# Two-axis gantry for handling machines

**Who needs it and why**
Builders of packing and assembly machines want a ready two-axis gantry that carries a gripper sideways and up and down in one upright plane. Their machines run several shifts in strangers' hands, meet jams, and must be repaired on site.

**Performance**
- Travel: 1,200 mm sideways, 300 mm vertically
- Payload: 12 kg, its centre of mass up to 100 mm below the tool face
- Speed: 5 m/s sideways, 0.5 m/s vertically
- Acceleration with full payload: 10 m/s² sideways, 5 m/s² vertically
- Repeatability: ±0.1 mm sideways, ±0.05 mm vertically
- The sideways drive survives 800 N in a jam
- When power fails, sideways motion is stopped and the load stays up

**Fit**
- At most 1,850 mm long and 360 mm deep
- With the tool raised, at most 800 mm from tool face to top
- At most 65 kg
- Fixed by M8 bolts to the upright face of a horizontal frame rail; the tool works in front of it
- Tool face: four M6 on 60 x 20 mm, with 9 mm centring recesses, 2 mm deep, at two opposite corners; a tool of any width must seat flat
- Cabinet lines plug in with M23 and M12 connectors
- Room for two 8 mm air hoses to the tool, and M8 sockets for two tool sensors

**Environment and service**
- Dry, dusty halls: IP40; the drives, which get wiped down, IP65
- Greasing without dismantling an axis
- A failed drive is repaired in the buyer's workshop, not sent back

**Business**
- 400 a year
- Upper middle of the market: uptime counts for more than the lowest price
- The maker machines, cuts sheet and assembles in-house, and has the trade's usual suppliers for castings, forgings, gears, weldments, mouldings, extrusions, electronics and standard components

**Design reasoning**

## What the tool asks of the axes

I expect about 14 kg of moving structure, 7 kg of it rising with the tool. With the payload, 26 kg moves sideways and 19 kg vertically.

- Sideways: 26 kg x 10 m/s² = 260 N.
- Vertically: 19 kg x 9.81 m/s² = 186 N to hold, and 281 N to lift at 5 m/s².
- The hard case is the overhang. With the tool down, the payload's centre hangs 509 mm below the middle of the vertical guide.

## Belt along, screw up and down

| Choice | Taken | Also weighed | Why it loses |
|---|---|---|---|
| Sideways drive | Toothed belt | Ball screw | With 20 mm lead, 5 m/s needs 15,000 rpm; a screw 1.4 m long whips far below that |
| Vertical drive | Ball screw, 10 mm lead | Belt on the same pulley | Holding takes 186 N x 19.9 mm = 3.7 Nm all day; the screw needs about 0.3 Nm |
| What rises | The whole profile, with screw and motor | A slide on a fixed profile | A fixed profile would always hang down to the lowest tool position |
| Sideways gearing | None | 3:1 gearbox | The motor would turn at 7,200 rpm instead of 2,400 |
| Drives | Bought stators, rotors and brakes in our own cases | Finished motors | They go back to their maker for repair |

Direct drive has a price. The load's inertia is 26 x 0.0199² = 0.0103 kg m², the rotor's ½ x 0.69 x (0.0254² + 0.012²) = 0.00027. At 38 to 1, tuning decides how quickly the axis settles.

## Along the beam

The beam is 107 mm high and 71.5 mm deep. Its section of about 3,800 mm² weighs 15 kg in aluminium; in steel it would be 43 kg and break the mass limit. Four feet, 392 mm apart, take the M8 bolts in slots. Between the feet, the carriage's middle is never more than 196 mm from one.

The belt, HTD 5M and 30 mm wide, runs on 25-tooth pulleys, 125 mm a turn. Its ends lie in eight-tooth clamps in the carriage. The left clamp bears on its pocket's wall, and a set screw pushes the right one to tension the belt.

- Motor: 250 N rated, 680 N peak, against 260 N needed.
- Brake: 12 Nm / 19.9 mm = 603 N.
- Coupling: 800 N is 15.9 Nm at the pulley; it carries 35 Nm.

At 5 m/s the bare axis holds ½ x 14 x 25 = 175 J, and a rubber buffer takes about 50 J, an estimate to be tested. So the controller keeps the axis under a 400 N braking curve toward each end. If power fails, the brake falls in 30 ms, and at worst (600 N x 0.03 s)² / 14 kg = 23 J reach a buffer. A solid driver bolted to the carriage strikes it, not the belt clamps.

## Raising and holding the load

The vertical motor gives 560 N rated and 1,750 N peak, against 281 N plus the screw's own inertia. Its spring-applied brake holds 2 Nm x 2π / 10 mm = 1,260 N, against 186 N. Two angular contact bearings hold the screw at the top; the lower bearing floats, so the screw can grow with heat.

## Where the overhang bites

The hardest stop at full load, with the motor at its peak, brakes at 680 / 26 = 26 m/s². With the tool down, that puts 12 x 26 x 0.509 = 159 Nm on the vertical guide. Its blocks stand 61 mm apart, so this puts 2.6 kN sideways on each. Half of the braking force itself, 19 x 26 / 2 = 250 N, adds to the lower one: about 2.9 kN, against a static rating of 9.1 kN. The four M3 screws in each block hold only 2.3 kN by friction (4 x 3.8 kN x 0.15). The blocks therefore also lie between shoulders.

Dowels square the joints from carriage to slide. On the carriage, one 6 mm dowel enters a round hole and the other a slot, because two round holes 172 mm apart could bind.

## Drives that can be opened

Each motor is a flange, an extruded case, a rear shield and a lid, with an O-ring at every joint. The faces are common servo sizes: pilot 95 mm with bolts on 115 mm, and pilot 50 mm on 70 mm. The brake is bolted to the shield and comes away with it; the encoder board lies under the lid. Without its brake the vertical axis would fall, so a pin must first lock its profile to the slide. Release waits for that pin and for the changes below; none of them is in the model that follows yet.

## Pieces and how they are made

| Pieces | Material | Process |
|---|---|---|
| Beam, vertical profile, tray, posts, feet, motor cases | Aluminium 6063-T6 | Extruded, sawn; seats and ends machined |
| End housings, carriage, slide, plates, caps, motor flanges and shields, belt clamps | Aluminium 6061-T6 | Milled and bored |
| Chain brackets, entry and connector plates | Stainless 304 | Laser cut, bent where needed |
| Switch flags | Steel DC01, zinc plated | Laser cut, one bent |
| Pulleys, motor shafts | Stainless 303 | Turned; grooves milled, seats ground |
| Belt caps, opening covers, buffers | Acetal, TPE, NBR | Moulded |
| Band shoes | Acetal | Milled |
| Encoder boards | FR4 | Etched and populated |

At 400 a year, casting tools for the housings would hardly pay, and the bearing seats would need boring anyway. Guides, screw, belt, bearings, brakes, couplings, switches and chains are bought.

## Lines to the tool

The motor cable (10 mm), two signal lines and an earth lead run through a six-chamber chain along the beam and a three-chamber chain to the vertical axis. Two chambers of the first stay free for hoses. In the second, hoses share chambers 26 mm high with the signal lines. Two distributors sit at the foot of the vertical axis; one, with four M8 sockets, serves the tool.

## Assembly and greasing

1. Slot nuts and rail go into the beam; the end housings follow with their pulleys fitted.
2. The belt is threaded and clamped, then the carriage goes on and tensions it.
3. Motor, feet and tray follow.
4. The vertical axis is built on the bench and bolted on from the front with eight M6.
5. Chains and lines come last.

Five nipples serve the guides and the screw's nut. The nut's is behind a plug, reached with the tool raised right up to its buffer.

## Against the brief

- **Travel:** missed by 4 mm. There are 1,200 and 300 mm from buffer to buffer, but the end switches trip 2 mm before each, which leaves 1,196 and 296 mm in use. The vertical profile, rail, screw and cover band must grow by 8 mm, which keeps the 300 mm 2 mm clear of each switch. The beam, its rail and the tray must grow by 180 mm, the belt by 360 mm and the chain by four links, to 1,827 mm overall and about 3 kg more: 80 mm to end the braking curve short of the buffers, and 100 mm for speed.
- **Payload and acceleration:** met on force. Sideways, 260 N, or 275 N with the turning parts, is well under the 680 N peak but exceeds the rated 250 N, so a full-load cycle needs short pauses.
- **Speed:** 0.5 m/s met: on a 10 mm lead it takes 3,000 rpm, the vertical drive's full speed. 5 m/s is met with light tools, away from the ends; with 12 kg the braking curve allows about 4.7 m/s, so missed there. The longer beam should cure it if the curve is set to 450 N with 12 kg: counting the turning parts as 1.5 kg, 344 J / 680 N + 344 J / 450 N = 1.27 m, and 1.30 m will be in use. The masses are estimates and the drag of the lips below is left out, so 5 m/s must be tried with 12 kg.
- **Repeatability:** to be tested.
- **800 N jam:** the coupling has margin; the belt is at its limit. Its maker must confirm 800 N on top of the pretension, or steel cords must replace the glass. If the jam catches the lowered payload, the lower vertical block takes 800 N x 0.509 m / 0.061 m + 400 N = 7.1 kN, against 9.1 kN. To be tested.
- **Power failure:** both brakes have the force; to be tested.
- **Size:** met, 1,647 mm long, 321 mm deep without mating plugs, 703 mm high with the tool raised; 1,827 mm long and 711 mm high once lengthened. A straight M23 plug on the connector plate reaches 62 mm beyond its socket and makes the depth 357 mm, and its cable's bend passes 360 mm; if the buyer counts plugs, angled ones are needed there.
- **Mass:** estimated at 54 kg, or 57 kg once lengthened; to be weighed.
- **Frame, tool face, connectors, hoses, sensors:** met, if the frame rail ends no more than 80 mm above its bolts, since connectors stand behind the beam there. The tool face is the lowest by 1 mm.
- **IP40:** missed. The belt leaves 1.5 mm open on each side of its slot, and the vertical slide leaves a 3 mm gap where the cover band lifts; a 1 mm wire gets in at both. Flexible lips must close both gaps, to be tried with that wire; they add drag.
- **IP65 drives:** to be tested.
- **Greasing:** met.
- **Drive repair:** met for brake body, encoder and lid seal. The rotor is bonded behind the front bearing and its retaining ring, so shaft, rotor and that bearing change as a set, as do the case and its bonded stator: partly missed. Both sets must be sold as bonded spares, the first in its flange, for the buyer's workshop to fit.
- **Several shifts:** not shown; the lives of belt, guides, screw and bearings in a full-load cycle must be worked out.
- **Cost:** not costed; parts and hours must be priced before release.

Two weak spots remain. A buffer hit with 12 kg fully lowered could reach 2.5 kN, or 96 m/s², and load the lower vertical guide block with about 10.5 kN, above its rating; the guide and the slide's screwed joint must be inspected afterwards. That doesn't settle it: softer buffers, or vertical blocks set further apart, must bring the load below 9.1 kN. The braking curve must end 40 mm before each buffer, so that at a power cut the brake takes up the 23 J first (600 N x 0.04 m = 24 J). That is 1 J to spare on an estimated mass, so it must be tried by cutting the power. And the seats of rails and vertical blocks have only 0.04 mm of room, so the guide maker's width tolerance must be checked before ordering.

design.py (build123d, millimetres) builds the pieces and their assembly, and ends with product, the parts list, where each made piece names the folder of its shop programs. Its other words: bodies: what moves as one, the first standing still; joins: how the copies of a body hold; joints: a tree, each at 0 in the pose drawn; stops: copies that meet at the end of a range; loops: pins that close a linkage; couples: gears, screws, belts and cables; cables: drawn only; order: each copy with the way it comes from, and how far; show: about six seconds of the product at work; stands: false if it is held, hung or bolted down; mounted: what a wall, door or bench holds; bends: pressed aside as the other moves; in_place: wound, tied or threaded where it sits; carries: the load of its use; yearly: how many are made in a year; spec: the ratings, loads, sizes and flows of such a product; drives: what moves each axis; tools: tool points with their payload; unit: two parts of one bought reducer or screw; tolerances: datums, sizes and fits that matter, by piece. Part 1 of 4:

FILE: design.py
"""Two-axis linear gantry: a toothed belt axis (Y) carries an upright ball screw axis (Z)."""

import math
from functools import cache
from types import SimpleNamespace

from build123d import *


# Places are measured from the beam's back (y), its middle (z) and the outer face of the drive housing (x).
LENGTH, BEAM_HEIGHT = 1646, 107
Y_STROKE, Z_STROKE = 1200, 300
CARRIAGE_X = 810
SWITCH_L, FLAG_L, FLAG_GAP = 32, 40, 0.7  # the switches are sure to 1.2 mm

# Threads and screw heads. Screws are grade 8.8, those of the guides and end housings 12.9; all that ride on an axis go in with medium threadlocker
PITCH = {2: 0.4, 2.5: 0.45, 3: 0.5, 4: 0.7, 5: 0.8, 6: 1, 8: 1.25}
CORE = {2: 1.6, 2.5: 2.05, 3: 2.5, 4: 3.3, 5: 4.2, 6: 5, 8: 6.8}
CLEAR = {2: 2.4, 2.5: 2.9, 3: 3.4, 4: 4.5, 5: 5.5, 6: 6.6, 8: 9}
HEAD = {2: 3.8, 2.5: 4.5, 3: 5.5, 4: 7, 5: 8.5, 6: 10, 8: 13}
KEY = {2: 1.5, 2.5: 2, 3: 2.5, 4: 3, 5: 4, 6: 5, 8: 6}
SINK = {2.5: 5, 3: 6, 4: 8, 5: 9.5, 6: 11, 8: 15}
LEAD_IN, PILOT_PLAY, CASE_PLAY, GLUE_GAP, PRESS = 0.5, 0.04, 0.12, 0.04, 0.02
SLIP = {4: 4.02, 5: 5.02, 6: 6.02}  # dowels are pressed into one piece, and the other slips over them with holes of this size
BORE_CLIPS = {32: (33.7, 1.3, 1.2), 47: (49.5, 1.85, 1.75)}  # DIN 472: the groove's diameter and width, and the ring's thickness
SHAFT_CLIPS = {8: (7.6, 0.9, 0.8), 15: (14.3, 1.1, 1), 20: (19, 1.3, 1.2)}  # DIN 471, likewise

# End housings
HOUSING_L, HOUSING_D, HOUSING_H = 100, 89, 120
NOSE_L, NOSE_R = 45, 148
PULLEY_X, PULLEY_Y = 50, -49
OPENING_D, OPENING_DEPTH, SHOULDER_D = 62, 3.5, 40
CATCH_D, CATCH_W = 63.2, 1.85  # the covers' groove
COVER_T, COVER_SKIRT, BEADS, BEAD_H, BEAD_ARC, NOTCH_W, NOTCH_DEPTH = 1.5, 1.4, 6, 0.5, 20, 6, 0.6  # a blade in the notch lifts the cover
DRIVE_HOLES = [(PULLEY_X + i * 33, PULLEY_Y + k * 27.5) for i in (-1, 1) for k in (-1, 1)]
BEAM_PORTS, PORT_RELIEF = [(-7.5, z) for z in (-41, 0, 41)], 7
BEAM_DOWELS = [(-42, z) for z in (-46, 46)]
END_HOLE_Y, END_THREAD_Z, END_SEAT_Z = -21, 40.5, 20
ABSORBER_HOLE, ABSORBER_D = (-80, 50), 12
RUN_SLOT_W, RUN_SLOT_DEPTH, RUN_SLOT_Y = 14, 44, 19
CAP_Z, CAP_W, CAP_T, CAP_TIP, CAP_FLAP, CAP_FLAP_T, CAP_DRAFT = 24, 38, 3, 2, 16.5, 1.5, 0.5
CAP_FLAP_X = HOUSING_L + 1  # a fingernail goes in behind the flap
CAP_PEGS, PEG_D, PEG_L, PEG_PLAY = (52, 88), 4, 4.5, 0.1
CAP_BARB, CAP_BARB_W, CAP_CATCH_Y = 0.5, 18, PULLEY_Y - RUN_SLOT_Y - RUN_SLOT_W / 2 + 0.1

# Belt drive: 25 teeth of 5 mm pitch, for an HTD 5M belt
BELT_Z, BELT_W, BELT_PITCH, BELT_BACK = 22.5, 30, 5, 1.7
BELT_TOOTH, TOOTH_R, TOOTH_ROOT = 2.06, 1.49, 0.4  # the HTD 5M tooth
TEETH, PULLEY_D, PULLEY_W = 25, 38.65, 31
GROOVE_R, GROOVE_DEPTH, GROOVE_FLANK, TIP_R = 1.6, 2.15, 8, 0.45  # the round HTD 5M groove, and the radius of the tips
PULLEY_BEARING, PULLEY_BORE, FLANGE_D, FLANGE_T, FLANGE_STEP = (25, 47, 12), 16, 45, 2, 0.4
RING_GROOVE_D, RING_GROOVE_W, _ = BORE_CLIPS[PULLEY_BEARING[1]]
PULLEY_SPAN = LENGTH - 2 * PULLEY_X
PITCH_R, LAND_R = TEETH * BELT_PITCH / math.tau, PULLEY_D / 2 + 0.025
SEAT_LOW = BELT_Z - PULLEY_W / 2 - FLANGE_T - PULLEY_BEARING[2]
SEAT_HIGH = 2 * BELT_Z - SEAT_LOW
BUFFER_D, BUFFER_TIP, BUFFER_BORE, BUFFER_L, BUFFER_SEAT, BUFFER_SEAT_L = 32, 28, 16.5, 33, 21, 3.5  # 80 Shore A: about 50 J in 20 mm

# Beam and its rail
BEAM_L, BEAM_D, BEAM_H = LENGTH - 2 * HOUSING_L, 71.5, 107
CHAMBER_W, CHAMBER_Y, LEDGE_W, LEDGE_H = 33, -26, 6.5, 3.5
SLOT_Y, BACK_SLOT_Z, SWITCH_SLOT_Y = -20, 20, -56
SLOT_8 = [(4.1, 0), (4.1, 3.5), (8.25, 3.5), (8.25, 6), (4.5, 10)]  # half width and depth; takes size 8 slot nuts
SLOT_5 = [(2.65, 0), (2.65, 1.8), (5.75, 1.8), (5.75, 3.6), (3, 6.6)]  # takes size 5 slot nuts
SWITCH_SLOT = [(2.6, 0), (2.6, 1.5), (3.25, 1.5), (3.25, 5)]  # takes size 8 proximity switches
RAIL_Z, RAIL_W, RAIL_H, RAIL_L = -24.5, 42, 15, BEAM_L - 6  # wide ball guide, size 27
RAIL_RIB_H, RAIL_RIB_W = 2.5, 3  # the shoulders of the rail's milled seat
RAIL_HOLES, RAIL_GRIP = [(60 * k - 690, side * 12) for k in range(24) for side in (-1, 1)], 9.7
BLOCK_X, BLOCK_L, BLOCK_W, BLOCK_H, BLOCK_THREAD, BLOCK_GRIP = 50, 72.8, 62, 27, 6, 6.5
FEET_X = [281 + 392 * k for k in range(4)]
FOOT_L, FOOT_D, FOOT_H, FOOT_SLOT_X, FOOT_SLOT_L, FOOT_SLOT_W, FOOT_SLOT_Z = 100, 55, 34, 26.5, 34, 9, -20
FOOT_JACK_Y, FOOT_DOWEL_X, FOOT_GRIP = -44, 26, 26

# Y carriage and adapter plates, measured from the carriage's middle
CARRIAGE_L, CARRIAGE_LOW, CARRIAGE_TOP, CARRIAGE_BACK, CARRIAGE_FACE = 200, -57, 49, -75.5, -111.5
BLOCK_TOP, BLOCK_POCKET_L, CLAMP_FLOOR = -BEAM_D - BLOCK_H, 184, -94.5
BLOCK_HOLES = [(i * 16, k * 23) for i in (-1, 1) for k in (-1, 1)]
BLOCK_SCREWS = [(side * BLOCK_X + x, RAIL_Z + z) for side in (-1, 1) for x, z in BLOCK_HOLES]
CLAMPS_X, CLAMP_TEETH, CLAMP_T, CLAMP_R, CLAMP_GRIP = (-56, 49), 8, 10, 4, 13  # the left clamp is fixed, and the right one tensions the belt
HEEL_L, HEEL_KEY, CLAMP_GROOVE, CLAMP_GROOVE_DEPTH = 17, 2, 3, 2.1  # a clamp is screwed metal to metal at its heel, beyond the belt's end
CLAMP_L = CLAMP_TEETH * BELT_PITCH + HEEL_L
HEEL_X = HEEL_L - CLAMP_L / 2
CLAMP_HOLES = [(HEEL_X - HEEL_L / 2, side * 7.5) for side in (-1, 1)]
CLAMP_GROOVES = [HEEL_X + (k + 0.5) * BELT_PITCH for k in range(CLAMP_TEETH)]
TENSION_Y, TENSION_TRAVEL, LOCK_SHIFT, LOCK_SEAT, LOCK_ROOM, LOCK_SLOT, KEY_SLOT_L = -84, 12, 3, 8, 13, 7, 8
CLAMP_POCKETS = [(CLAMPS_X[0] - CLAMP_L / 2, CLAMPS_X[0] + CLAMP_L / 2 + 0.5), [CLAMPS_X[1] + side * (CLAMP_L + TENSION_TRAVEL + 1) / 2 for side in (-1, 1)]]
LOCKS_X = (CLAMPS_X[0] - LOCK_SHIFT, CLAMPS_X[1] + LOCK_SHIFT)
BELT_LAND, BELT_FACE = PULLEY_Y - LAND_R, PULLEY_Y - LAND_R - BELT_BACK
DRIVER_L, DRIVER_NOSE, DRIVER_ARM = LENGTH - Y_STROKE - 2 * (HOUSING_L + BUFFER_L), 5, BELT_LAND + CLAMP_T + 0.5
STEM_X, STEM_L, DRIVER_GRIP = -7, 40, 27
DRIVER_SCREWS, DRIVER_DOWELS = [(STEM_X + side * 11, BELT_Z) for side in (-1, 1)], [(STEM_X, BELT_Z + side * 8.5) for side in (-1, 1)]
NIPPLE_Y, CARRIAGE_TOP_Y, SPARE_HOLE_X, FLAG_HOLE_X = -95, -87, 72, 8
FEED_D, FEED_DEPTH = 4, 2.5  # a nipple's tube plugs into the grease port of its Y block
PLATE_T = 12
Y_PLATE_FACE, Z_PLATE_FACE = CARRIAGE_FACE - PLATE_T, CARRIAGE_FACE - 2 * PLATE_T
Y_PLATE_SCREWS = [(i * 52, z) for i in (-1, 1) for z in (-26, 34)]
Y_PLATE_DOWELS = [(i * 86, -10) for i in (-1, 1)]
(DOWEL_HOLE_X, DOWEL_HOLE_Z), (DOWEL_SLOT_X, DOWEL_SLOT_Z) = Y_PLATE_DOWELS  # the left dowel locates the plate; the right one only squares it, in a slot of the carriage
DOWEL_SLOT_L, DOWEL_SLOT_W, DOWEL_SLOT_DEPTH, DOWEL_SLOT_LEAD = 10, 6.06, 6.5, 0.3
Z_PLATE_L, Z_PLATE_CROWN_W = 150, 82
Z_PLATE_SCREWS = [(i * 67, z) for i in (-1, 1) for z in (-42, -26, 22, 38)]
Z_PLATE_DOWELS = [(i * 42.5, -38.5) for i in (-1, 1)]

# Z axis, measured from the middle of the profile's back; +y points to the beam
COLUMN_Y, COLUMN_W, COLUMN_D, COLUMN_LOW, COLUMN_L = -212, 72.6, 52, -78, 460
COLUMN_TOP = COLUMN_LOW + COLUMN_L
COLUMN_SLOT_X, SIDE_SLOT_Y, SIDE_SWITCH_Y = 20, 22, 45
COLUMN_PORTS = [(i * 31, y) for i in (-1, 1) for y in (10, 36)]
COLUMN_DOWELS = [(8, 4.75), (-25, 44)]  # they line the screw's bearings up with the rail
SCREW_X, SCREW_Y, SCREW_D, SCREW_LEAD, SCREW_CHAMBER = 5, 27.5, 15, 10, 36
NECK_X, NECK_W, BAND_W, BAND_T, BAND_LIFT = 14, 9, 14, 0.5, 6
BAND_WAY, BAND_R, BAND_SLOPE, SHOE_Z, SHOE_L, SHOE_GAP = BAND_W + 1, 20, 12, 41, 12, 0.1  # two shoes lay the band back on the slit
BAND_FOOT = SHOE_Z - BAND_R * math.tan(math.radians(BAND_SLOPE / 2))
BAND_CREST = BAND_FOOT - BAND_LIFT / math.tan(math.radians(BAND_SLOPE))
Z_RAIL_X, Z_RAIL_W, Z_RAIL_H, Z_BLOCK_L, Z_BLOCK_W, Z_BLOCK_Z, Z_BLOCK_TOP = -19, 15, 10, 58.8, 32, 30.5, 68  # size 15 miniature guide, long blocks of C 6.4 and C0 9.1 kN
Z_RAIL_HOLES, Z_RAIL_RIB, Z_BLOCK_GRIP = [10 + 40 * k for k in range(12)], 1.5, 4.5
Z_BLOCK_HOLES = [(i * 12.5, k * 12.5) for i in (-1, 1) for k in (-1, 1)]
Z_BLOCK_SCREWS = [(Z_RAIL_X + x, side * Z_BLOCK_Z + z) for side in (-1, 1) for x, z in Z_BLOCK_HOLES]
SLIDE_Z, SLIDE_L, SLIDE_W, SLIDE_UNDER, SLIDE_FACE = 2, 120, COLUMN_W + 2 * FLAG_GAP, 55, Z_PLATE_FACE - COLUMN_Y
SLIDE_SCREWS = [(i * 19, k * 48) for i in (-1, 1) for k in (-1, 1)]
SLIDE_DOWELS = [(12, k * 32) for k in (-1, 1)]
SLIDE_SIDE_Y, SLIDE_SIDE_Z = 72, (12.5, 26.5)
SLIDE_WAY_X, SLIDE_WAY_Y = 31, 58.5  # the band's clamps and screws pass here in an overrun
CARRIER_W, CARRIER_LOW, CARRIER_TOP, CARRIER_HEAD_W, CARRIER_HEAD_L = 34, -47, 39, 32, 36
CARRIER_SCREWS = [(NECK_X + i * 11.75, k * 11) for i in (-1, 1) for k in (-1, 1)]
CARRIER_DOWELS = [(x, 0) for x, _ in CARRIER_SCREWS[::2]]
NUT_D, NUT_L, NUT_FLANGE_T = 28, 35, 8
NUT_SCREWS = [(i * 13, k * 13) for i in (-1, 1) for k in (-1, 1)]
Z_NIPPLE_H, Z_NIPPLE_THREAD, BLOCK_NIPPLE_H = 2.5, 4, 13
GREASE_Z = SLIDE_Z + CARRIER_TOP + NUT_FLANGE_T / 2  # with Z raised, the nut's nipple lies behind a plug in the right slot
GREASE_SEAT_X = SCREW_X + SCREW_CHAMBER / 2 + 1.5  # the plug's thread ends here, so that it draws up tight outside the nut's way
Z_CAP_W, Z_CAP_D, TOP_CAP_T, LOW_CAP_T, TOOL_T = 82, 62, 23, 17, 12
THRUST_BEARING, THRUST_SHOULDER, LOW_BEARING, LOW_BEARING_Z = (10, 26, 8), 4, (8, 22, 7), -90
Z_DRIVE_HOLES = [(i * 17, k * 20) for i in (-1, 1) for k in (-1, 1)]
TOOL_SCREWS = [(i * 18, 31 + k * 23) for i in (-1, 1) for k in (-1, 1)]
TOOL_HOLES = [(i * 30, 31 + k * 10) for i in (-1, 1) for k in (-1, 1)]  # M6, two with 9 H7 centring recesses
BAND_CLAMP_Z, BAND_CLAMP_X = (7, COLUMN_L - 7), 12
Z_HOUSING_W, Z_HOUSING_D, Z_HOUSING_H, Z_HOUSING_BORE, Z_PILOT_D, Z_MOTOR_PLATE_T = 68, 55, 38, 34, 38, 18
LOCKNUT_ROOM, KEY_HOLE, SHIM_T = 22, 6.5, 0.5  # the shim is picked to take up the bearings' end play
Y_HOUSING_H, Y_HOUSING_BORE, Y_MOTOR_PLATE_T, SPIGOT_L = 46, 58, 14, 3
Y_MOTOR_PLATE_SCREWS = [(i * 38, k * 12) for i in (-1, 1) for k in (-1, 1)]
Y_COUPLING = SimpleNamespace(d=55, z=58, low=10, jaws=16, high=20, hole=22, screw=6, screw_x=18, seat=8, screw_l=20)
Z_COUPLING = SimpleNamespace(d=30, z=410.5, low=11, jaws=13, high=11, hole=15, screw=3, screw_x=10.5, seat=3.5, screw_l=10)

# Spring-applied brakes. Their maker sets the air gap, and the friction disc floats on a square hub, so no length in the motor bears on it
Y_BRAKE = SimpleNamespace(d=76, length=34, pilot=41, circle=50, screw=4, screw_l=25, square=28, hub=34, hub_l=14, disc=68, disc_z=4, disc_t=5, press=0.04)
Z_BRAKE = SimpleNamespace(d=42, length=22, pilot=26, circle=32, screw=2.5, screw_l=20, square=17, hub=21, hub_l=10, disc=37, disc_z=3, disc_t=3, press=0.035)
BRAKE_PILOT_L, BRAKE_GRIP, BRAKE_PLAY = 1.5, 15, 0.1
SHAFT_CONE = 1.5  # leads the seal's lip onto its journal, and the brake's H7 hub onto its s6 seat

Y_MOTOR = SimpleNamespace(
    side=102, corner=10, flange=12, pilot=95, pilot_l=3, circle=115, bolt=8, shaft=19, shaft_l=40,
    flat=48, notch=33.5, notch_r=7, bulge=51, case=167, shield=30, crown=4.5, lid=70, lid_t=2.5, room=62,
    tie=4, tie_at=(43, 28.5), tie_seat=26,
    bore=88, stator_bore=52, tooth=7, opening=2.5, stack=(60, 120), head=16, seal=30, front=(20, 47, 14), front_z=6, hub=24, rear=(15, 35, 11),
    collar=27, rotor_seat=24, neck=20, eye=18, plug=8.5, brake=Y_BRAKE)
Z_MOTOR = SimpleNamespace(
    side=62, corner=5, flange=9, pilot=50, pilot_l=2.5, circle=70, bolt=5, shaft=14, shaft_l=30,
    flat=28.8, notch=20, notch_r=5.5, bulge=30.5, case=92, shield=29, crown=2.5, lid=42, lid_t=2, room=38,
    tie=3, tie_at=(25.8, 16.2), tie_seat=26.5,
    bore=52, stator_bore=30, tooth=4, opening=2, stack=(29, 65), head=8, seal=24, front=(15, 32, 9), front_z=6, hub=18, rear=(8, 22, 7),
    collar=19, rotor_seat=16, neck=12, eye=16, plug=7, brake=Z_BRAKE)
SPRING_H, MAGNET_Z, FLANGE_GRIP, PORT_THREAD, STATOR_LEDGE = 1.5, 15.3, 4, 11, 1.5
SLOTS, TOOTH_TIP = 12, 1.3  # the stators' teeth are parallel, and the slots open between their tips
COIL_AIR, LEAD_HOLE, SLEEVE_BORE, SLEEVE_L = 3, 6, 5, 15.5  # air round the coils for a 4 kV impulse, and a sleeve round their leads
FLOOR_Z, SPACER_H = 17, 1  # the encoder board stands on insulating spacers
BOARD_Z = FLOOR_Z + SPACER_H
BOARD_D, BOARD_T, BOARD_HOLE_X, MAGNET_SEAT = 34, 1.6, 14, 6.1
LID_SKIRT, LID_RECESS, LID_SCREW_Z = 2.5, 3.5, 2.5
CASE_CORD, CASE_GLAND, CASE_GLAND_W, CASE_LEAD_IN = 1, 0.8, 1.4, 0.3  # an O-ring in each end of a motor's case
CORD, GLAND, GLAND_W, LID_GLAND_Z, SOCKET_SEAL = 1.5, 1.2, 2, -1.8, 16  # O-rings round the lids and under the sockets' flanges
SIGNAL_PLUG, THERMISTOR_PLUG, PLUG_H = (-3.5, 11), (4, 11), 4.5
SOCKET_Z, SOCKET_BASE, SOCKET_HOLE, SOCKET_REACH, SOCKET_DROP, SOCKET_SCREW = 16, 25, 12, 30, 42, 9.9  # M23 angled socket
SOCKET_W, MOTOR_PLUG_D, MOTOR_PLUG_L = 24, 27, 62
Y_MOTOR_Z = HOUSING_H / 2 + Y_HOUSING_H + Y_MOTOR_PLATE_T
Z_MOTOR_Z = COLUMN_TOP + TOP_CAP_T + Z_HOUSING_H + Z_MOTOR_PLATE_T

# Tray, energy chains and their brackets
TRAY_X, TRAY_L, TRAY_W, TRAY_Z, TRAY_FLOOR, TRAY_H, TRAY_WALL, TRAY_SLOT = 208, 1332, 100, 86, 14, 34, 2, 30
POSTS_X, POST_L, POST_W, POST_ARM = [236 + 425 * k for k in range(4)], 50, 32, 92
LINK, LINK_H, LINK_SIDE, LINK_PIN, LINK_BAR, LINK_PLAY = 46, 35, 8, 12, 18, 0.01
END_FACE, END_TONGUE, END_SCREW, END_SPARE, END_BASE, END_COMB = 18, 6, 30, 49, 57, 75
Y_CHAIN = SimpleNamespace(w=93, links=31, stop=30, y=-TRAY_W / 2, start=(391, 118), heading=0, end=(CARRIAGE_X + 49, 321), holes=30, chambers=6, teeth=8)
Z_CHAIN = SimpleNamespace(w=54, links=11, stop=38, y=-248, start=(CARRIAGE_X + 79, 179), heading=90, end=(CARRIAGE_X - 72, 27.5), holes=12, chambers=3, teeth=4)
TALL_W, TALL_T, TALL_TAB_W, TALL_TAB_Z, SHELF_Y, SHELF_R = 144, 4, 84, -5, -6, 36  # thick enough for a push of 100 N at the shelf
TALL_SUNK = 0.4  # the tab stays clear of the Z adapter plate, also in thick sheet
TALL_FACE = Y_PLATE_FACE + TALL_SUNK
SHELF_Z = Y_CHAIN.end[1] - END_FACE
TALL_SCREWS = [(i * 30, z) for i in (-1, 1) for z in (7, 37)]
TIE_X, TIE_Z, TIE_W, TIE_L, SHELF_TIE_Y = (24.5, 44, 63.5), (80, 169, 258), 4, 20, -97.5
WINDOW_W, WINDOW_Z, WINDOW_Y, SHELF_STEP = 34, 70, -106, (45, -100)
WINDOW_BAR = (104, 120)  # set low, so that the Z motor's plug and the bend of its cable stay above it at full stroke
TALL_HOLE_Z, SHELF_HOLE_X = 284, -31
ARM_T, ARM_H, ARM_FOOT_X, ARM_SCREW_X, ARM_SCREW_Z, ARM_TIE_Y = 4, 38, -74, -66, 8, (-158, -186)
ARM_Z, ARM_X = Z_CHAIN.end[1] - END_SCREW, Z_CHAIN.end[0] - CARRIAGE_X + END_FACE
HOOK_T, HOOK_H, HOOK_FOOT_X, HOOK_SCREW_Z, HOOK_REACH = 2.5, 40, -32, 12.5, 62
HOOK_Z, HOOK_X = Z_CHAIN.start[1] - END_SCREW, Z_CHAIN.start[0] - CARRIAGE_X - END_FACE
ENTRY_T, ENTRY_W, ENTRY_H, ENTRY_LIP = 2, 95, 34, 28
ENTRY_BASE, ENTRY_WALL, ENTRY_LIP_X, ENTRY_DROP, ENTRY_SCREW_X, ENTRY_TIE_X = (182, 250), (210, 250), (178, 264), 13, 220, 197
HUB_L, HUB_W, HUB_H, HUB_STEP, HUB_PLUG_X, HUB_CROSS_Z, HUB_LAMP = 85, 24, 17.5, 60, 69, 8.5, (56, -9)
HUB_SOCKETS, HUB_SOCKET_Y, HUB_SCREWS = [12.5 + 13 * k for k in range(4)], -2, [(4, -7), (81, -7)]
ENTRY_HUB_X, ENTRY_HUB_Y, ENTRY_TIE_PITCH = 179, -31, 15
ENTRY_SPARE_HOLES = [(183, 38), (260, 38), (183, 24), (260, 24), (216, 26), (248, 26)]
HUB_PLATE_W, HUB_PLATE_T, HUB_PLATE_LOW, HUB_PLATE_TOP, HUBS_X, HUBS_Z = 66, 10, -106, 29, (-14, 18.5), 4.5
HUB_PLATE_SCREWS = [(i * COLUMN_SLOT_X, 21) for i in (-1, 1)] + [(i * 26.5, -100) for i in (-1, 1)]
EARTH_Z = 369
SIDE_TIES_Z = (200, 320)
PANEL_X, PANEL_L, PANEL_T, PANEL_LOW, PANEL_TOP, PANEL_SCREW_X = 130, 54, 4, 10, 120, 14
PANEL_M23, PANEL_M12, PANEL_EARTH = (11, 88), [(-14, z) for z in (68, 108)], (11, 63)
SWITCH_OUT = FLAG_L / 2 - 2  # a switch slides in its slot, and is set to trip 2 mm before the buffer
Y_SWITCHES_X = ((LENGTH - Y_STROKE) / 2 - SWITCH_OUT, (LENGTH + Y_STROKE) / 2 + SWITCH_OUT)
Z_SWITCHES_Z = (SLIDE_Z - SWITCH_OUT, SLIDE_Z + Z_STROKE + SWITCH_OUT)

LEFT, RIGHT, FRONT, BACK, DOWN, UP = (-1, 0, 0), (1, 0, 0), (0, -1, 0), (0, 1, 0), (0, 0, -1), (0, 0, 1)
ON_FLOOR = (Align.CENTER, Align.CENTER, Align.MIN)
SIDES = (-1, 1)


# Features that many pieces share

def at(point, way):
    """The place of a screw, pin or hole that enters at point and runs along way."""
    return Location(Plane(point, x_dir=BACK if way[0] else RIGHT, z_dir=-Vector(way)))


def turned(*outline):
    """A solid of revolution about z, from (diameter, z) corners."""
    corners = [(d / 2, 0, z) for k, (d, z) in enumerate(outline) if (d, z) != outline[k - 1]]
    return Solid.revolve(Face(Wire.make_polygon(corners)), 360, Axis.Z)


def bore(*steps, lead=0, point=False):
    """The room of a stepped hole, from (diameter, depth) pairs."""
    outline, above = [(0, 0), (steps[0][0] + 2 * lead, 0)], lead
    for d, depth in steps:
        outline += [(d, -above), (d, -depth)]
        above = depth
    return turned(*outline, (0, -depth - point * d / 2 / math.tan(math.radians(59))))


def tapped(size, depth):
    return bore((size, depth), (CORE[size], depth + 3 * PITCH[size]), point=True)


def counterbored(size, through, grip):
    return bore((SINK[size], through - grip), (CLEAR[size], through))


def countersunk(size, through):
    return bore((CLEAR[size], through), lead=(2.24 * size + 0.2 - CLEAR[size]) / 2)


def reamed(d, depth):
    return bore((d, depth), (round(d - 0.2, 1), depth + 0.5), lead=0.3, point=True)


def holes(room, way, points):
    with Locations(*[at(point, way) for point in points]):
        add(room, mode=Mode.SUBTRACT)


def block(xs, ys, zs, mode=Mode.ADD):
    spans = [sorted(span) for span in (xs, ys, zs)]
    with Locations(tuple(sum(span) / 2 for span in spans)):
        Box(*[high - low for low, high in spans], mode=mode)


def front(y):
    """A sketch plane with x and z, at y; it faces the viewer."""
    return Plane.XZ.offset(-y)


def lock_slot(y, travel, width, depth):
    """A slot along x, for the screw that locks the belt's tension or for its key."""
    with BuildSketch(front(y), mode=Mode.PRIVATE) as slot:
        with Locations((LOCKS_X[1], BELT_Z)):
            SlotCenterToCenter(travel, width)
    return extrude(slot.sketch, amount=-depth, mode=Mode.PRIVATE)


def tee_slot(shape, point, turn):
    """Cuts a slot into a sketch; unturned, it opens upward."""
    with Locations(Location((*point, 0), (0, 0, turn))):
        Polygon(*[(-w, -d) for w, d in shape], *[(w, -d) for w, d in shape[::-1]], align=None, mode=Mode.SUBTRACT)


def room(xs, ys, radius):
    with Locations((sum(xs) / 2, sum(ys) / 2)):
        RectangleRounded(abs(xs[1] - xs[0]), abs(ys[1] - ys[0]), radius, mode=Mode.SUBTRACT)


def bent(corners, thickness):
    """The section of a bent strip, from the corners of its middle line; inside radius one thickness."""
    with BuildSketch() as strip:
        with BuildLine():
            FilletPolyline(*corners, radius=1.5 * thickness)
        trace(line_width=thickness)
    return strip.sketch


# Y axis

def housing_outline():
    with BuildSketch() as outline:
        with BuildLine():
            nose = (0, NOSE_R - HOUSING_D - math.sqrt(NOSE_R ** 2 - NOSE_L ** 2))
            Polyline(nose, (0, 0), (HOUSING_L, 0), (HOUSING_L, -HOUSING_D), (NOSE_L, -HOUSING_D))
            RadiusArc((NOSE_L, -HOUSING_D), nose, NOSE_R)
        make_face()
    return outline.sketch


@cache
def make_drive_housing():
    top = HOUSING_H / 2
    with BuildPart() as housing:
        extrude(housing_outline(), amount=top, both=True)
        seat, floor = PULLEY_BEARING[1], top - OPENING_DEPTH
        with Locations((PULLEY_X, PULLEY_Y)):
            mouth = [(0, top), (OPENING_D + 1, top), (OPENING_D, top - LEAD_IN), (OPENING_D, floor + CATCH_W), (CATCH_D, floor + CATCH_W), (CATCH_D, floor)]
            add(turned(*mouth, (seat + 1, floor), (seat, floor - LEAD_IN),
                       (seat, SEAT_HIGH + RING_GROOVE_W), (RING_GROOVE_D, SEAT_HIGH + RING_GROOVE_W), (RING_GROOVE_D, SEAT_HIGH), (seat, SEAT_HIGH),
                       (seat, SEAT_LOW), (SHOULDER_D, SEAT_LOW), (SHOULDER_D, -floor), *[(d, -z) for d, z in mouth[::-1]]), mode=Mode.SUBTRACT)
        with BuildSketch(Plane.YZ.offset(HOUSING_L)):  # the belt's two runs
            with Locations(*[(PULLEY_Y + side * RUN_SLOT_Y, BELT_Z) for side in SIDES]):
                RectangleRounded(RUN_SLOT_W, BELT_W + 4, 5.2)
        extrude(amount=-RUN_SLOT_DEPTH, mode=Mode.SUBTRACT)
        for side in SIDES:
            holes(tapped(6, 10.5), (0, 0, -side), [(x, y, side * top) for x, y in DRIVE_HOLES])
        holes(bore((SINK[6], 6.5), (CLEAR[6], HOUSING_L / 2), (PORT_RELIEF, HOUSING_L)), RIGHT, [(0, y, z) for y, z in BEAM_PORTS])
        holes(tapped(8, 8), RIGHT, [(0, END_HOLE_Y, side * END_THREAD_Z) for side in SIDES])
        holes(bore((8, 3)), RIGHT, [(0, END_HOLE_Y, side * END_SEAT_Z) for side in SIDES])
        holes(reamed(SLIP[5], 7), LEFT, [(HOUSING_L, y, z) for y, z in BEAM_DOWELS])
        holes(bore((BUFFER_SEAT, BUFFER_SEAT_L + 0.5), lead=LEAD_IN), LEFT, [(HOUSING_L, PULLEY_Y, BELT_Z)])
        holes(bore((ABSORBER_D, 9)), LEFT, [(HOUSING_L, *ABSORBER_HOLE)])  # seat of an optional shock absorber
        holes(reamed(PEG_D, PEG_L + 0.5), BACK, [(x, -HOUSING_D, CAP_Z) for x in CAP_PEGS])
    return housing.part


@cache
def make_idler_housing():
    with BuildPart() as housing:
        add(make_drive_housing())
        mirror(about=Plane.YZ, mode=Mode.REPLACE)
    return housing.part


def barb_room(side):
    """The room under the cap's barb, with draft toward one side."""
    with BuildPart() as zone:
        for z, wider in ((0, 0.05), (side * CAP_W * 1.1, 0.5)):
            with BuildSketch(Plane.XY.offset(z)) as section:
                near, low, high = HOUSING_L - 5 - wider, -HOUSING_D - wider, CAP_CATCH_Y + wider - 0.05
                Polygon((near, low), (CAP_FLAP_X - 0.2 + wider, low), (CAP_FLAP_X + wider, high), (near, high))
                fillet(section.vertices().group_by(Axis.Y)[0].sort_by(Axis.X)[-1], 0.7)
        loft(ruled=True)
    return zone.part


@cache
def make_belt_cap():
    with BuildPart() as cap:
        with BuildSketch(Plane.XY.offset(-CAP_W)) as shell:  # a shell that follows the housing's front
            with BuildLine():
                centre, reach = (NOSE_L, NOSE_R - HOUSING_D), CAP_FLAP_X + CAP_FLAP_T
                inner = CenterArc(centre, NOSE_R, 270, -20)
                outer = CenterArc(centre, NOSE_R + CAP_T, 270, -20)
                Line(inner @ 1, outer @ 1)
                Polyline(inner @ 0, (CAP_FLAP_X - 0.2, -HOUSING_D), (CAP_FLAP_X, CAP_FLAP - HOUSING_D), (reach, CAP_FLAP - HOUSING_D),
                         (reach - 0.2, -HOUSING_D - CAP_T), outer @ 0)
            make_face()
            fillet(shell.vertices().sort_by_distance((reach, -HOUSING_D - CAP_T, 0))[0], 2.5)
            fillet(shell.vertices().sort_by_distance((CAP_FLAP_X, -HOUSING_D, 0))[0], 0.6)
        extrude(amount=2 * CAP_W)
        for y, draft in ((CAP_FLAP - HOUSING_D + 1, 0), (-HOUSING_D - CAP_T - 1, CAP_DRAFT)):
            with BuildSketch(front(y)):
                with BuildLine():
                    x, edge = NOSE_L + 4, CAP_W / 2 - draft
                    EllipticalCenterArc((x, 0), x - CAP_TIP - draft, edge, start_angle=90, arc_size=180)
                    Polyline((x, edge), (reach + 2, edge), (reach + 2, -edge), (x, -edge))
                make_face()
        loft(ruled=True, mode=Mode.INTERSECT)
        with BuildSketch():  # a barb that snaps into the belt's way
            tip, crest = CAP_FLAP - HOUSING_D, HOUSING_L - CAP_BARB
            Polygon((crest, CAP_CATCH_Y), (CAP_FLAP_X + 0.5, CAP_CATCH_Y), (CAP_FLAP_X + 0.5, tip), (HOUSING_L + 0.3, tip), (crest, CAP_CATCH_Y + 0.4))
        extrude(amount=CAP_BARB_W / 2, both=True)
        add([barb_room(side) for side in SIDES], mode=Mode.SUBTRACT)
        with Locations(*[at((x, -HOUSING_D, 0), BACK) for x in CAP_PEGS]):
            add(spigot(PEG_D, PEG_L, PEG_PLAY))
    return cap.part


@cache
def make_opening_cover():
    r, h, inside = OPENING_D / 2 - 0.15, OPENING_DEPTH, OPENING_D - 0.3 - 2 * COVER_SKIRT
    crest = -COVER_T - BEAD_H
    with BuildPart() as cover:
        add(turned((0, 0), (2 * r, 0), (2 * r, 0.5 - h), (2 * r - 0.6, -h), (inside, -h), (inside - 0.2, -COVER_T), (0, -COVER_T)))
        fillet(cover.faces().filter_by(Plane.XY).sort_by(Axis.Z)[-2].edges(), 0.5)
        with BuildSketch(Plane.XZ):  # a soft bead, with its back at 45 degrees and its lead at 30
            Polygon((r - 0.5, -COVER_T), (r - 0.5, 0.5 - h), (r, 0.5 - h), (r + BEAD_H, crest - 0.15), (r + BEAD_H, crest), (r, -COVER_T))
        bead = revolve(axis=Axis.Z, revolution_arc=BEAD_ARC, mode=Mode.PRIVATE)
        with PolarLocations(0, BEADS, start_angle=180 / BEADS - BEAD_ARC / 2):
            add(bead)
        block((r - NOTCH_DEPTH, r + 1), (-NOTCH_W / 2, NOTCH_W / 2), (-h, 0), Mode.SUBTRACT)
    return cover.part


@cache
def make_beam():
    top = BEAM_H / 2
    with BuildPart() as beam:
        with BuildSketch(Plane.YZ):
            with Locations((-BEAM_D / 2, 0)):
                RectangleRounded(BEAM_D, BEAM_H, 1)
            room((-BEAM_D - 2, CHAMBER_Y), (BELT_Z - CHAMBER_W / 2, BELT_Z + CHAMBER_W / 2), 1.5)
            for side in SIDES:
                room((-BEAM_D - 2, LEDGE_W - BEAM_D), (side * (top - LEDGE_H), side * (top + 2)), 1)
                tee_slot(SLOT_8, (SLOT_Y, side * top), 90 - side * 90)
                tee_slot(SWITCH_SLOT, (SWITCH_SLOT_Y, side * top), 90 - side * 90)
                tee_slot(SLOT_8, (0, side * BACK_SLOT_Z), -90)
            with Locations((-BEAM_D, RAIL_Z)), GridLocations(1, RAIL_W + PILOT_PLAY + RAIL_RIB_W, 1, 2):
                Rectangle(2 * RAIL_RIB_H, RAIL_RIB_W)
            room((-58, -38.5), (-39, 0), 4)  # hollows
            room((-34, -15), (-39, 0), 4)
            room((-21.5, -14.5), (6, 38), 2.5)
            with Locations(*BEAM_PORTS):
                Circle(CORE[6] / 2, mode=Mode.SUBTRACT)
        extrude(amount=BEAM_L / 2, both=True)
        for side in SIDES:
            holes(bore((6, 20)), (-side, 0, 0), [(side * BEAM_L / 2, y, z) for y, z in BEAM_PORTS])
            holes(reamed(5, 7), (-side, 0, 0), [(side * BEAM_L / 2, y, z) for y, z in BEAM_DOWELS])
        holes(tapped(4, 8.5), BACK, [(x, -BEAM_D, RAIL_Z + z) for x, z in RAIL_HOLES])
    return beam.part


def journal(d):
    """A bearing seat, k5."""
    return d + (0.01 if d > 10 else 0.006)


def toothed_rim():
    centre, flank = PULLEY_D / 2 - GROOVE_DEPTH + GROOVE_R, math.radians(GROOVE_FLANK)
    with BuildSketch() as groove:
        with BuildLine():
            low = [(centre - GROOVE_R * math.sin(flank), side * GROOVE_R * math.cos(flank)) for side in SIDES]
            high = [(x + 2, y + side * 2 * math.tan(flank)) for (x, y), side in zip(low, SIDES)]
            ThreePointArc(low[0], (centre - GROOVE_R, 0), low[1])
            Polyline(low[0], *high, low[1])
        make_face()
    with BuildSketch() as rim:
        Circle(PULLEY_D / 2)
        with PolarLocations(0, TEETH):
            add(groove.sketch, mode=Mode.SUBTRACT)
        fillet(rim.vertices().filter_by(lambda v: math.hypot(v.X, v.Y) > PULLEY_D / 2 - 0.01), TIP_R)
    return rim.sketch


@cache
def make_pulley():
    end, seat = SEAT_HIGH - BELT_Z + 1, journal(PULLEY_BEARING[0])
    with BuildPart() as pulley:
        extrude(toothed_rim(), amount=PULLEY_W / 2, both=True)
        add(turned((0, -end), (seat - 1, -end), (seat, LEAD_IN - end), (seat, end - LEAD_IN), (seat - 1, end), (0, end)))
        for side in SIDES:
            holes(bore((PULLEY_BORE, end), lead=LEAD_IN), (0, 0, -side), [(0, 0, side * end)])
    return pulley.part


@cache
def make_pulley_flange():
    with BuildPart() as flange:
        d = PULLEY_BEARING[0] + 0.1
        add(turned((d, 0), (FLANGE_D - 5, 0), (FLANGE_D, 0.4), (FLANGE_D, FLANGE_T - FLANGE_STEP), (d + 6, FLANGE_T - FLANGE_STEP), (d + 6, FLANGE_T), (d, FLANGE_T)))
    return flange.part


def belt_point(run, inward=0):
    """A point of the belt's toothed side, so far along its pitch line from the front of the drive pulley."""
    wrap, r = math.pi * PITCH_R, LAND_R - inward
    far, along = divmod(run % (2 * (PULLEY_SPAN + wrap)), PULLEY_SPAN + wrap)
    angle = max(along - PULLEY_SPAN, 0) / PITCH_R
    x, y = min(along, PULLEY_SPAN) - PULLEY_SPAN / 2 + r * math.sin(angle), -r * math.cos(angle)
    return (-x, -y) if far else (x, y)


FIRST_TOOTH = CARRIAGE_X + CLAMPS_X[1] + CLAMP_GROOVES[0] - PULLEY_X
BELT_TEETH = round((2 * PULLEY_SPAN - CLAMPS_X[1] + CLAMPS_X[0] - 2 * CLAMP_GROOVES[0]) / BELT_PITCH) + TEETH + 1


def pulley_turn(tangent_run, tangent_angle):
    """The angle at which a pulley's grooves take the belt's teeth."""
    return tangent_angle + math.degrees((FIRST_TOOTH - tangent_run) % BELT_PITCH / PITCH_R)


def toothed_belt():
    """An open length, from the right clamp round both pulleys to the left one."""
    runs = [FIRST_TOOTH + k * BELT_PITCH for k in range(BELT_TEETH)]
    start, end, wrap = runs[0] - 2.2, runs[-1] + 2.2, math.pi * PITCH_R
    waist = math.sqrt(TOOTH_R ** 2 - (BELT_TOOTH - TOOTH_R - TOOTH_ROOT) ** 2)
    back = lambda run: belt_point(run, -BELT_BACK)
    edges, last = [], belt_point(start)
    for run in runs:
        root, flank = belt_point(run - waist - TOOTH_ROOT), [belt_point(run + side * waist, TOOTH_ROOT) for side in SIDES]
        edges += [Edge.make_line(last, root), Edge.make_line(root, flank[0]), Edge.make_three_point_arc(flank[0], belt_point(run, BELT_TOOTH), flank[1])]
        last = belt_point(run + waist + TOOTH_ROOT)
        edges.append(Edge.make_line(flank[1], last))
    with BuildLine() as smooth:
        Polyline(last, belt_point(end), back(end), back(0))
        ThreePointArc(back(0), back(-wrap / 2), back(-wrap))
        Line(back(-wrap), back(PULLEY_SPAN + wrap))
        ThreePointArc(back(PULLEY_SPAN + wrap), back(PULLEY_SPAN + wrap / 2), back(PULLEY_SPAN))
        Polyline(back(PULLEY_SPAN), back(start), belt_point(start))
    with BuildPart() as belt:
        add(Solid.extrude(Face(Wire(edges + smooth.edges())), (0, 0, BELT_W)), clean=False)
    return belt.part


@cache
def make_clamp_plate():
    heel = BELT_BACK + HEEL_KEY
    with BuildPart() as plate:
        with BuildSketch():
            Polygon((-CLAMP_L / 2, -heel), (HEEL_X, -heel), (HEEL_X, 0), (CLAMP_L / 2, 0), (CLAMP_L / 2, CLAMP_T), (-CLAMP_L / 2, CLAMP_T))
            with Locations(*[(x, 0) for x in CLAMP_GROOVES]):  # for the HTD 5M belt's teeth, chamfered for their roots
                SlotOverall(2 * CLAMP_GROOVE_DEPTH, CLAMP_GROOVE, rotation=90, mode=Mode.SUBTRACT)
                RegularPolygon(CLAMP_GROOVE / 2 + TOOTH_ROOT, 4, mode=Mode.SUBTRACT)
        extrude(amount=BELT_W / 2, both=True)
        holes(bore((5, heel + CLAMP_T)), BACK, [(x, -heel, z) for x, z in CLAMP_HOLES])
    return plate.part


@cache
def make_tension_block():
    depth = BELT_FACE - CLAMP_FLOOR
    with BuildPart() as tensioner:
        with BuildSketch(front(0)):
            RectangleRounded(CLAMP_L, BELT_W, CLAMP_R)
        extrude(amount=depth)
        block((-CLAMP_L / 2, HEEL_X), (-HEEL_KEY, 0), (-BELT_W / 2, BELT_W / 2), Mode.SUBTRACT)  # this step takes the belt's pull from the plate's heel
        holes(counterbored(5, depth - HEEL_KEY, CLAMP_GRIP), BACK, [(x, -depth, z) for x, z in CLAMP_HOLES])
        holes(tapped(6, 16.5), BACK, [(LOCK_SHIFT, -depth, 0)])
    return tensioner.part


@cache
def make_belt_driver():
    """The carriage's solid horn in the belt's chamber. It reaches past both clamps, and strikes the buffers."""
    end, back, zs = DRIVER_L / 2, PULLEY_Y + BUFFER_TIP / 2, (BELT_Z - BELT_W / 2, BELT_Z + BELT_W / 2)
    with BuildPart() as driver:
        block((-end, end), (DRIVER_ARM, back), zs)
        block((STEM_X - STEM_L / 2, STEM_X + STEM_L / 2), (CARRIAGE_BACK, back), zs)
        for side in SIDES:
            block((side * end, side * (end - DRIVER_NOSE)), (back - BUFFER_TIP, back), zs)
        holes(tapped(8, 20.5), BACK, [(x, CARRIAGE_BACK, z) for x, z in DRIVER_SCREWS])
        holes(reamed(6, 6.5), BACK, [(x, CARRIAGE_BACK, z) for x, z in DRIVER_DOWELS])
    return driver.part


@cache
def make_buffer():
    with BuildPart() as buffer:
        seat = BUFFER_SEAT + 0.8
        add(turned((BUFFER_BORE, -BUFFER_SEAT_L), (seat - 1, -BUFFER_SEAT_L), (seat, 0.5 - BUFFER_SEAT_L), (seat, 0), (BUFFER_D, 0),
                   (BUFFER_TIP + 1, BUFFER_L - 0.5), (BUFFER_TIP, BUFFER_L), (BUFFER_BORE + 0.8, BUFFER_L)))
    return buffer.part


@cache
def make_y_carriage():
    end = CARRIAGE_L / 2
    with BuildPart() as carriage:
        block((-end, end), (CARRIAGE_FACE, CARRIAGE_BACK), (CARRIAGE_LOW, CARRIAGE_TOP))
        chamfer(carriage.edges().filter_by(Axis.X).group_by(Axis.Y)[0], 2)
        with BuildSketch(front(CARRIAGE_BACK)):  # open below; its upper wall is the blocks' shoulder
            with Locations((0, RAIL_Z - BLOCK_W / 2)):
                RectangleRounded(BLOCK_POCKET_L, 2 * BLOCK_W, 5.5)
        extrude(amount=CARRIAGE_BACK - BLOCK_TOP, mode=Mode.SUBTRACT)
        with BuildSketch(front(CARRIAGE_BACK)):
            for left, right in CLAMP_POCKETS:  # the belt draws the left clamp against its pocket's wall
                with Locations(((left + right) / 2, BELT_Z - BELT_W / 2)):
                    RectangleRounded(right - left, 2 * BELT_W + 4, 5.5)
        extrude(amount=CARRIAGE_BACK - CLAMP_FLOOR, mode=Mode.SUBTRACT)
        block((-end, end), (-BEAM_D - RAIL_H - 1, CARRIAGE_BACK), (RAIL_Z - RAIL_W / 2 - 1, RAIL_Z + RAIL_W / 2 + 1), Mode.SUBTRACT)
        for width, depth in ((LOCK_ROOM, LOCK_SEAT), (LOCK_SLOT, CLAMP_FLOOR - CARRIAGE_FACE)):
            add(lock_slot(CARRIAGE_FACE, TENSION_TRAVEL, width, depth), mode=Mode.SUBTRACT)
        holes(bore((LOCK_ROOM, LOCK_SEAT), (CLEAR[6], CLAMP_FLOOR - CARRIAGE_FACE)), BACK, [(LOCKS_X[0], CARRIAGE_FACE, BELT_Z)])
        holes(counterbored(8, CARRIAGE_BACK - CARRIAGE_FACE, DRIVER_GRIP), BACK, [(x, CARRIAGE_FACE, z) for x, z in DRIVER_SCREWS])
        holes(reamed(SLIP[6], 6.5), FRONT, [(x, CARRIAGE_BACK, z) for x, z in DRIVER_DOWELS])
        holes(counterbored(6, BLOCK_TOP - CARRIAGE_FACE, BLOCK_GRIP), BACK, [(x, CARRIAGE_FACE, z) for x, z in BLOCK_SCREWS])
        holes(bore((6, CLAMP_FLOOR - CARRIAGE_FACE)), BACK, [(x, CARRIAGE_FACE, z) for x, z in Y_PLATE_SCREWS])
        holes(reamed(SLIP[6], 6.5), BACK, [(DOWEL_HOLE_X, CARRIAGE_FACE, DOWEL_HOLE_Z)])
        with BuildSketch(front(CARRIAGE_FACE)):  # it points at the round hole, and takes up the scatter of the dowels' distance
            with Locations((DOWEL_SLOT_X, DOWEL_SLOT_Z)):
                SlotOverall(DOWEL_SLOT_L, DOWEL_SLOT_W)
        extrude(amount=-DOWEL_SLOT_DEPTH, mode=Mode.SUBTRACT)
        chamfer(carriage.edges(Select.LAST).group_by(Axis.Y)[0], DOWEL_SLOT_LEAD)
        holes(bore((6, end - CLAMP_POCKETS[1][1])), LEFT, [(end, TENSION_Y, BELT_Z)])
        for side in SIDES:
            holes(bore((6, end - BLOCK_POCKET_L / 2)), (-side, 0, 0), [(side * end, NIPPLE_Y, RAIL_Z)])
        holes(tapped(4, 8.5), DOWN, [(side * FLAG_HOLE_X, CARRIAGE_TOP_Y, CARRIAGE_TOP) for side in SIDES])
        holes(bore((5, CARRIAGE_TOP - BELT_Z - BELT_W / 2 - 2)), DOWN, [(side * SPARE_HOLE_X, CARRIAGE_TOP_Y, CARRIAGE_TOP) for side in SIDES])
    return carriage.part

@cache
def make_y_plate():
    with BuildPart() as plate:
        block((-CARRIAGE_L / 2, CARRIAGE_L / 2), (-PLATE_T, 0), (CARRIAGE_LOW, CARRIAGE_TOP))
        with BuildSketch(front(-PLATE_T)):  # the tall bracket's tab lies in this recess
            with Locations((0, CARRIAGE_TOP - 0.3)):
                RectangleRounded(TALL_TAB_W + 0.6, 2 * (CARRIAGE_TOP - TALL_TAB_Z), 5.5)
        extrude(amount=-TALL_T - TALL_SUNK, mode=Mode.SUBTRACT)
        add(lock_slot(-PLATE_T, KEY_SLOT_L, KEY_HOLE, PLATE_T), mode=Mode.SUBTRACT)  # the belt is tensioned from the right
        holes(counterbored(6, PLATE_T, 5.5), BACK, [(x, -PLATE_T, z) for x, z in Y_PLATE_SCREWS])
        holes(bore((6, PLATE_T)), BACK, [(x, -PLATE_T, z) for x, z in Z_PLATE_SCREWS])
        holes(bore((4, PLATE_T)), BACK, [(x, -PLATE_T, z) for x, z in TALL_SCREWS])
        holes(reamed(6, 6.5), BACK, [(x, -PLATE_T, z) for x, z in Z_PLATE_DOWELS])
        holes(reamed(6, 6.5), FRONT, [(x, 0, z) for x, z in Y_PLATE_DOWELS])
    return plate.part


@cache
def make_z_plate():
    with BuildPart() as plate:
        with BuildSketch(front(0)) as outline:
            with Locations((0, CARRIAGE_LOW)):
                Rectangle(Z_PLATE_L, CARRIAGE_TOP - CARRIAGE_LOW, align=ON_FLOOR[1:])
                Rectangle(Z_PLATE_CROWN_W, SLIDE_Z + SLIDE_L / 2 - CARRIAGE_LOW, align=ON_FLOOR[1:])
            fillet(outline.vertices().group_by(Axis.Y)[1].sort_by(Axis.X)[1:3], 7.5)
        extrude(amount=PLATE_T)
        add(lock_slot(-PLATE_T, KEY_SLOT_L, KEY_HOLE, PLATE_T), mode=Mode.SUBTRACT)
        holes(counterbored(6, PLATE_T, 5.5), BACK, [(x, -PLATE_T, z) for x, z in Z_PLATE_SCREWS])
        holes(counterbored(5, PLATE_T, 6), FRONT, [(x, 0, SLIDE_Z + z) for x, z in SLIDE_SCREWS])
        holes(bore((5, PLATE_T)), BACK, [(ARM_SCREW_X, -PLATE_T, ARM_Z + side * ARM_SCREW_Z) for side in SIDES])
        holes(bore((SLIP[6], PLATE_T), lead=0.3), FRONT, [(x, 0, z) for x, z in Z_PLATE_DOWELS])
        holes(reamed(5, 7.5), BACK, [(x, -PLATE_T, SLIDE_Z + z) for x, z in SLIDE_DOWELS])
    return plate.part


@cache
def make_foot():
    with BuildPart() as foot:
        with BuildSketch(front(0)) as section:
            with Locations((0, -FOOT_H / 2)):
                Rectangle(FOOT_L, FOOT_H)
            fillet(section.vertices().group_by(Axis.Y)[0], 4)
            fillet(section.vertices().group_by(Axis.Y)[-1], 0.5)
            with Locations(*[(side * FOOT_SLOT_X, FOOT_SLOT_Z) for side in SIDES]):  # for M8 bolts into the machine's frame
                SlotOverall(FOOT_SLOT_L, FOOT_SLOT_W, mode=Mode.SUBTRACT)
        extrude(amount=FOOT_D)
        holes(counterbored(6, FOOT_H, FOOT_GRIP), UP, [(0, SLOT_Y, -FOOT_H)])
        holes(bore((8, 16), (CLEAR[8], FOOT_H)), UP, [(0, FOOT_JACK_Y, -FOOT_H)])
        holes(reamed(8, 8), DOWN, [(FOOT_DOWEL_X, SLOT_Y, 0)])
    return foot.part


@cache
def make_y_coupling_housing():
    with BuildPart() as housing:
        extrude(housing_outline(), amount=Y_HOUSING_H)
        with Locations((PULLEY_X, PULLEY_Y)):
            add(spigot(OPENING_D, SPIGOT_L))
        holes(bore((OPENING_D, SPIGOT_L + 0.5), (Y_HOUSING_BORE, Y_HOUSING_H + SPIGOT_L), lead=LEAD_IN), DOWN, [(PULLEY_X, PULLEY_Y, Y_HOUSING_H)])
        holes(counterbored(6, Y_HOUSING_H, 36), DOWN, [(x, y, Y_HOUSING_H) for x, y in DRIVE_HOLES])
        holes(tapped(5, 13), DOWN, [(PULLEY_X + x, PULLEY_Y + y, Y_HOUSING_H) for x, y in Y_MOTOR_PLATE_SCREWS])
    return housing.part


def spigot(d, length, play=PILOT_PLAY):
    """A pilot below z = 0 that enters a recess of diameter d."""
    d -= play
    return turned((0, 0), (d, 0), (d, LEAD_IN - length), (d - 2 * LEAD_IN, -length), (0, -length))


def bolts(motor):
    reach = round(motor.circle / math.sqrt(8), 2)
    return [(i * reach, k * reach) for i in SIDES for k in SIDES]


@cache
def make_y_motor_plate():
    t, floor = Y_MOTOR_PLATE_T, Y_MOTOR_PLATE_T - Y_MOTOR.pilot_l - 0.5
    with BuildPart() as plate:
        with BuildSketch():
            RectangleRounded(Y_MOTOR.side, Y_MOTOR.side, Y_MOTOR.corner)
        extrude(amount=t)
        add(spigot(OPENING_D, SPIGOT_L))
        holes(bore((Y_MOTOR.pilot, t - floor), (Y_HOUSING_BORE, t + SPIGOT_L), lead=LEAD_IN), DOWN, [(0, 0, t)])
        holes(bore((Y_MOTOR.bolt, t)), DOWN, [(x, y, t) for x, y in bolts(Y_MOTOR)])
        holes(countersunk(5, floor), DOWN, [(x, y, floor) for x, y in Y_MOTOR_PLATE_SCREWS])
    return plate.part


# Z axis

@cache
def make_z_profile():
    half, reach = COLUMN_W / 2, SCREW_CHAMBER / 2
    with BuildPart() as profile:
        with BuildSketch():
            with Locations((0, COLUMN_D / 2)):
                RectangleRounded(COLUMN_W, COLUMN_D, 1.5)
            room((SCREW_X - reach, SCREW_X + reach), (SCREW_Y - reach, SCREW_Y + reach), 2)
            with Locations((NECK_X, COLUMN_D)):
                Rectangle(NECK_W + 1, 20, mode=Mode.SUBTRACT)
            room((-25, -17), (12, 37), 2)
            with Locations(*[(Z_RAIL_X + side * ((Z_RAIL_W + PILOT_PLAY) / 2 + Z_RAIL_RIB), COLUMN_D) for side in SIDES]):  # shoulders of the rail
                Rectangle(2 * Z_RAIL_RIB, 2 * Z_RAIL_RIB)
            for side in SIDES:
                tee_slot(SLOT_5, (side * COLUMN_SLOT_X, 0), 180)
                tee_slot(SLOT_5, (side * half, SIDE_SLOT_Y), -90 * side)
                tee_slot(SWITCH_SLOT, (side * half, SIDE_SWITCH_Y), -90 * side)
            with Locations(*COLUMN_PORTS):
                Circle(CORE[5] / 2, mode=Mode.SUBTRACT)
        extrude(amount=COLUMN_L)
        holes(bore((5, 16)), UP, [(x, y, 0) for x, y in COLUMN_PORTS])
        holes(bore((5, 16)), DOWN, [(x, y, COLUMN_L) for x, y in COLUMN_PORTS])
        holes(reamed(4, 6.5), UP, [(x, y, 0) for x, y in COLUMN_DOWELS])
        holes(reamed(4, 6.5), DOWN, [(x, y, COLUMN_L) for x, y in COLUMN_DOWELS])
        holes(bore((5, half - GREASE_SEAT_X), (CORE[5], half - SCREW_X - reach)), LEFT, [(half, SIDE_SLOT_Y, GREASE_Z - COLUMN_LOW)])
        holes(tapped(3, 7.5), FRONT, [(Z_RAIL_X, COLUMN_D, z) for z in Z_RAIL_HOLES])
        holes(bore((3, COLUMN_D - SCREW_Y - reach)), FRONT, [(NECK_X - BAND_CLAMP_X, COLUMN_D, z) for z in BAND_CLAMP_Z])
        holes(tapped(3, 7), FRONT, [(NECK_X + BAND_CLAMP_X, COLUMN_D, z) for z in BAND_CLAMP_Z])
    return profile.part


def cap_outline(inset=0):
    with BuildSketch() as outline:
        with Locations((0, (Z_CAP_D - inset) / 2)):
            RectangleRounded(Z_CAP_W - 2 * inset, Z_CAP_D - inset, 2)
    return outline.sketch


@cache
def make_top_cap():
    with BuildPart() as cap:
        extrude(cap_outline(), amount=TOP_CAP_T)
        holes(bore((THRUST_BEARING[1], TOP_CAP_T - THRUST_SHOULDER), (BUFFER_SEAT, TOP_CAP_T), lead=LEAD_IN), DOWN, [(SCREW_X, SCREW_Y, TOP_CAP_T)])
        holes(counterbored(5, TOP_CAP_T, 17), DOWN, [(x, y, TOP_CAP_T) for x, y in COLUMN_PORTS])
        holes(bore((SLIP[4], TOP_CAP_T), lead=0.3), UP, [(x, y, 0) for x, y in COLUMN_DOWELS])
        holes(tapped(4, 13.5), DOWN, [(SCREW_X + x, SCREW_Y + y, TOP_CAP_T) for x, y in Z_DRIVE_HOLES])
    return cap.part


@cache
def make_low_cap():
    with BuildPart() as cap:
        extrude(cap_outline(), amount=LOW_CAP_T)
        holes(bore((LOW_BEARING[1], LOW_CAP_T - THRUST_SHOULDER), (BUFFER_SEAT, LOW_CAP_T), lead=LEAD_IN), UP, [(SCREW_X, SCREW_Y, 0)])
        holes(counterbored(5, LOW_CAP_T, 11), UP, [(x, y, 0) for x, y in COLUMN_PORTS])
        holes(bore((SLIP[4], LOW_CAP_T), lead=0.3), DOWN, [(x, y, LOW_CAP_T) for x, y in COLUMN_DOWELS])
        holes(tapped(5, 11), UP, [(x, y, 0) for x, y in TOOL_SCREWS])
    return cap.part


@cache
def make_tool_plate():
    with BuildPart() as plate:
        extrude(cap_outline(1), amount=TOOL_T)
        with Locations(Location((SCREW_X, SCREW_Y, TOOL_T), (180, 0, 0))):
            add(spigot(LOW_BEARING[1], 1.5))
        holes(counterbored(5, TOOL_T, 4.5), UP, [(x, y, 0) for x, y in TOOL_SCREWS])
        holes(bore((6, TOOL_T)), UP, [(x, y, 0) for x, y in TOOL_HOLES])
        holes(bore((9, 2.1)), UP, [(x, y, 0) for x, y in TOOL_HOLES[::3]])
        holes(tapped(5, 9), BACK, [(x, 0, z - COLUMN_LOW + LOW_CAP_T + TOOL_T) for x, z in HUB_PLATE_SCREWS[2:]])
    return plate.part
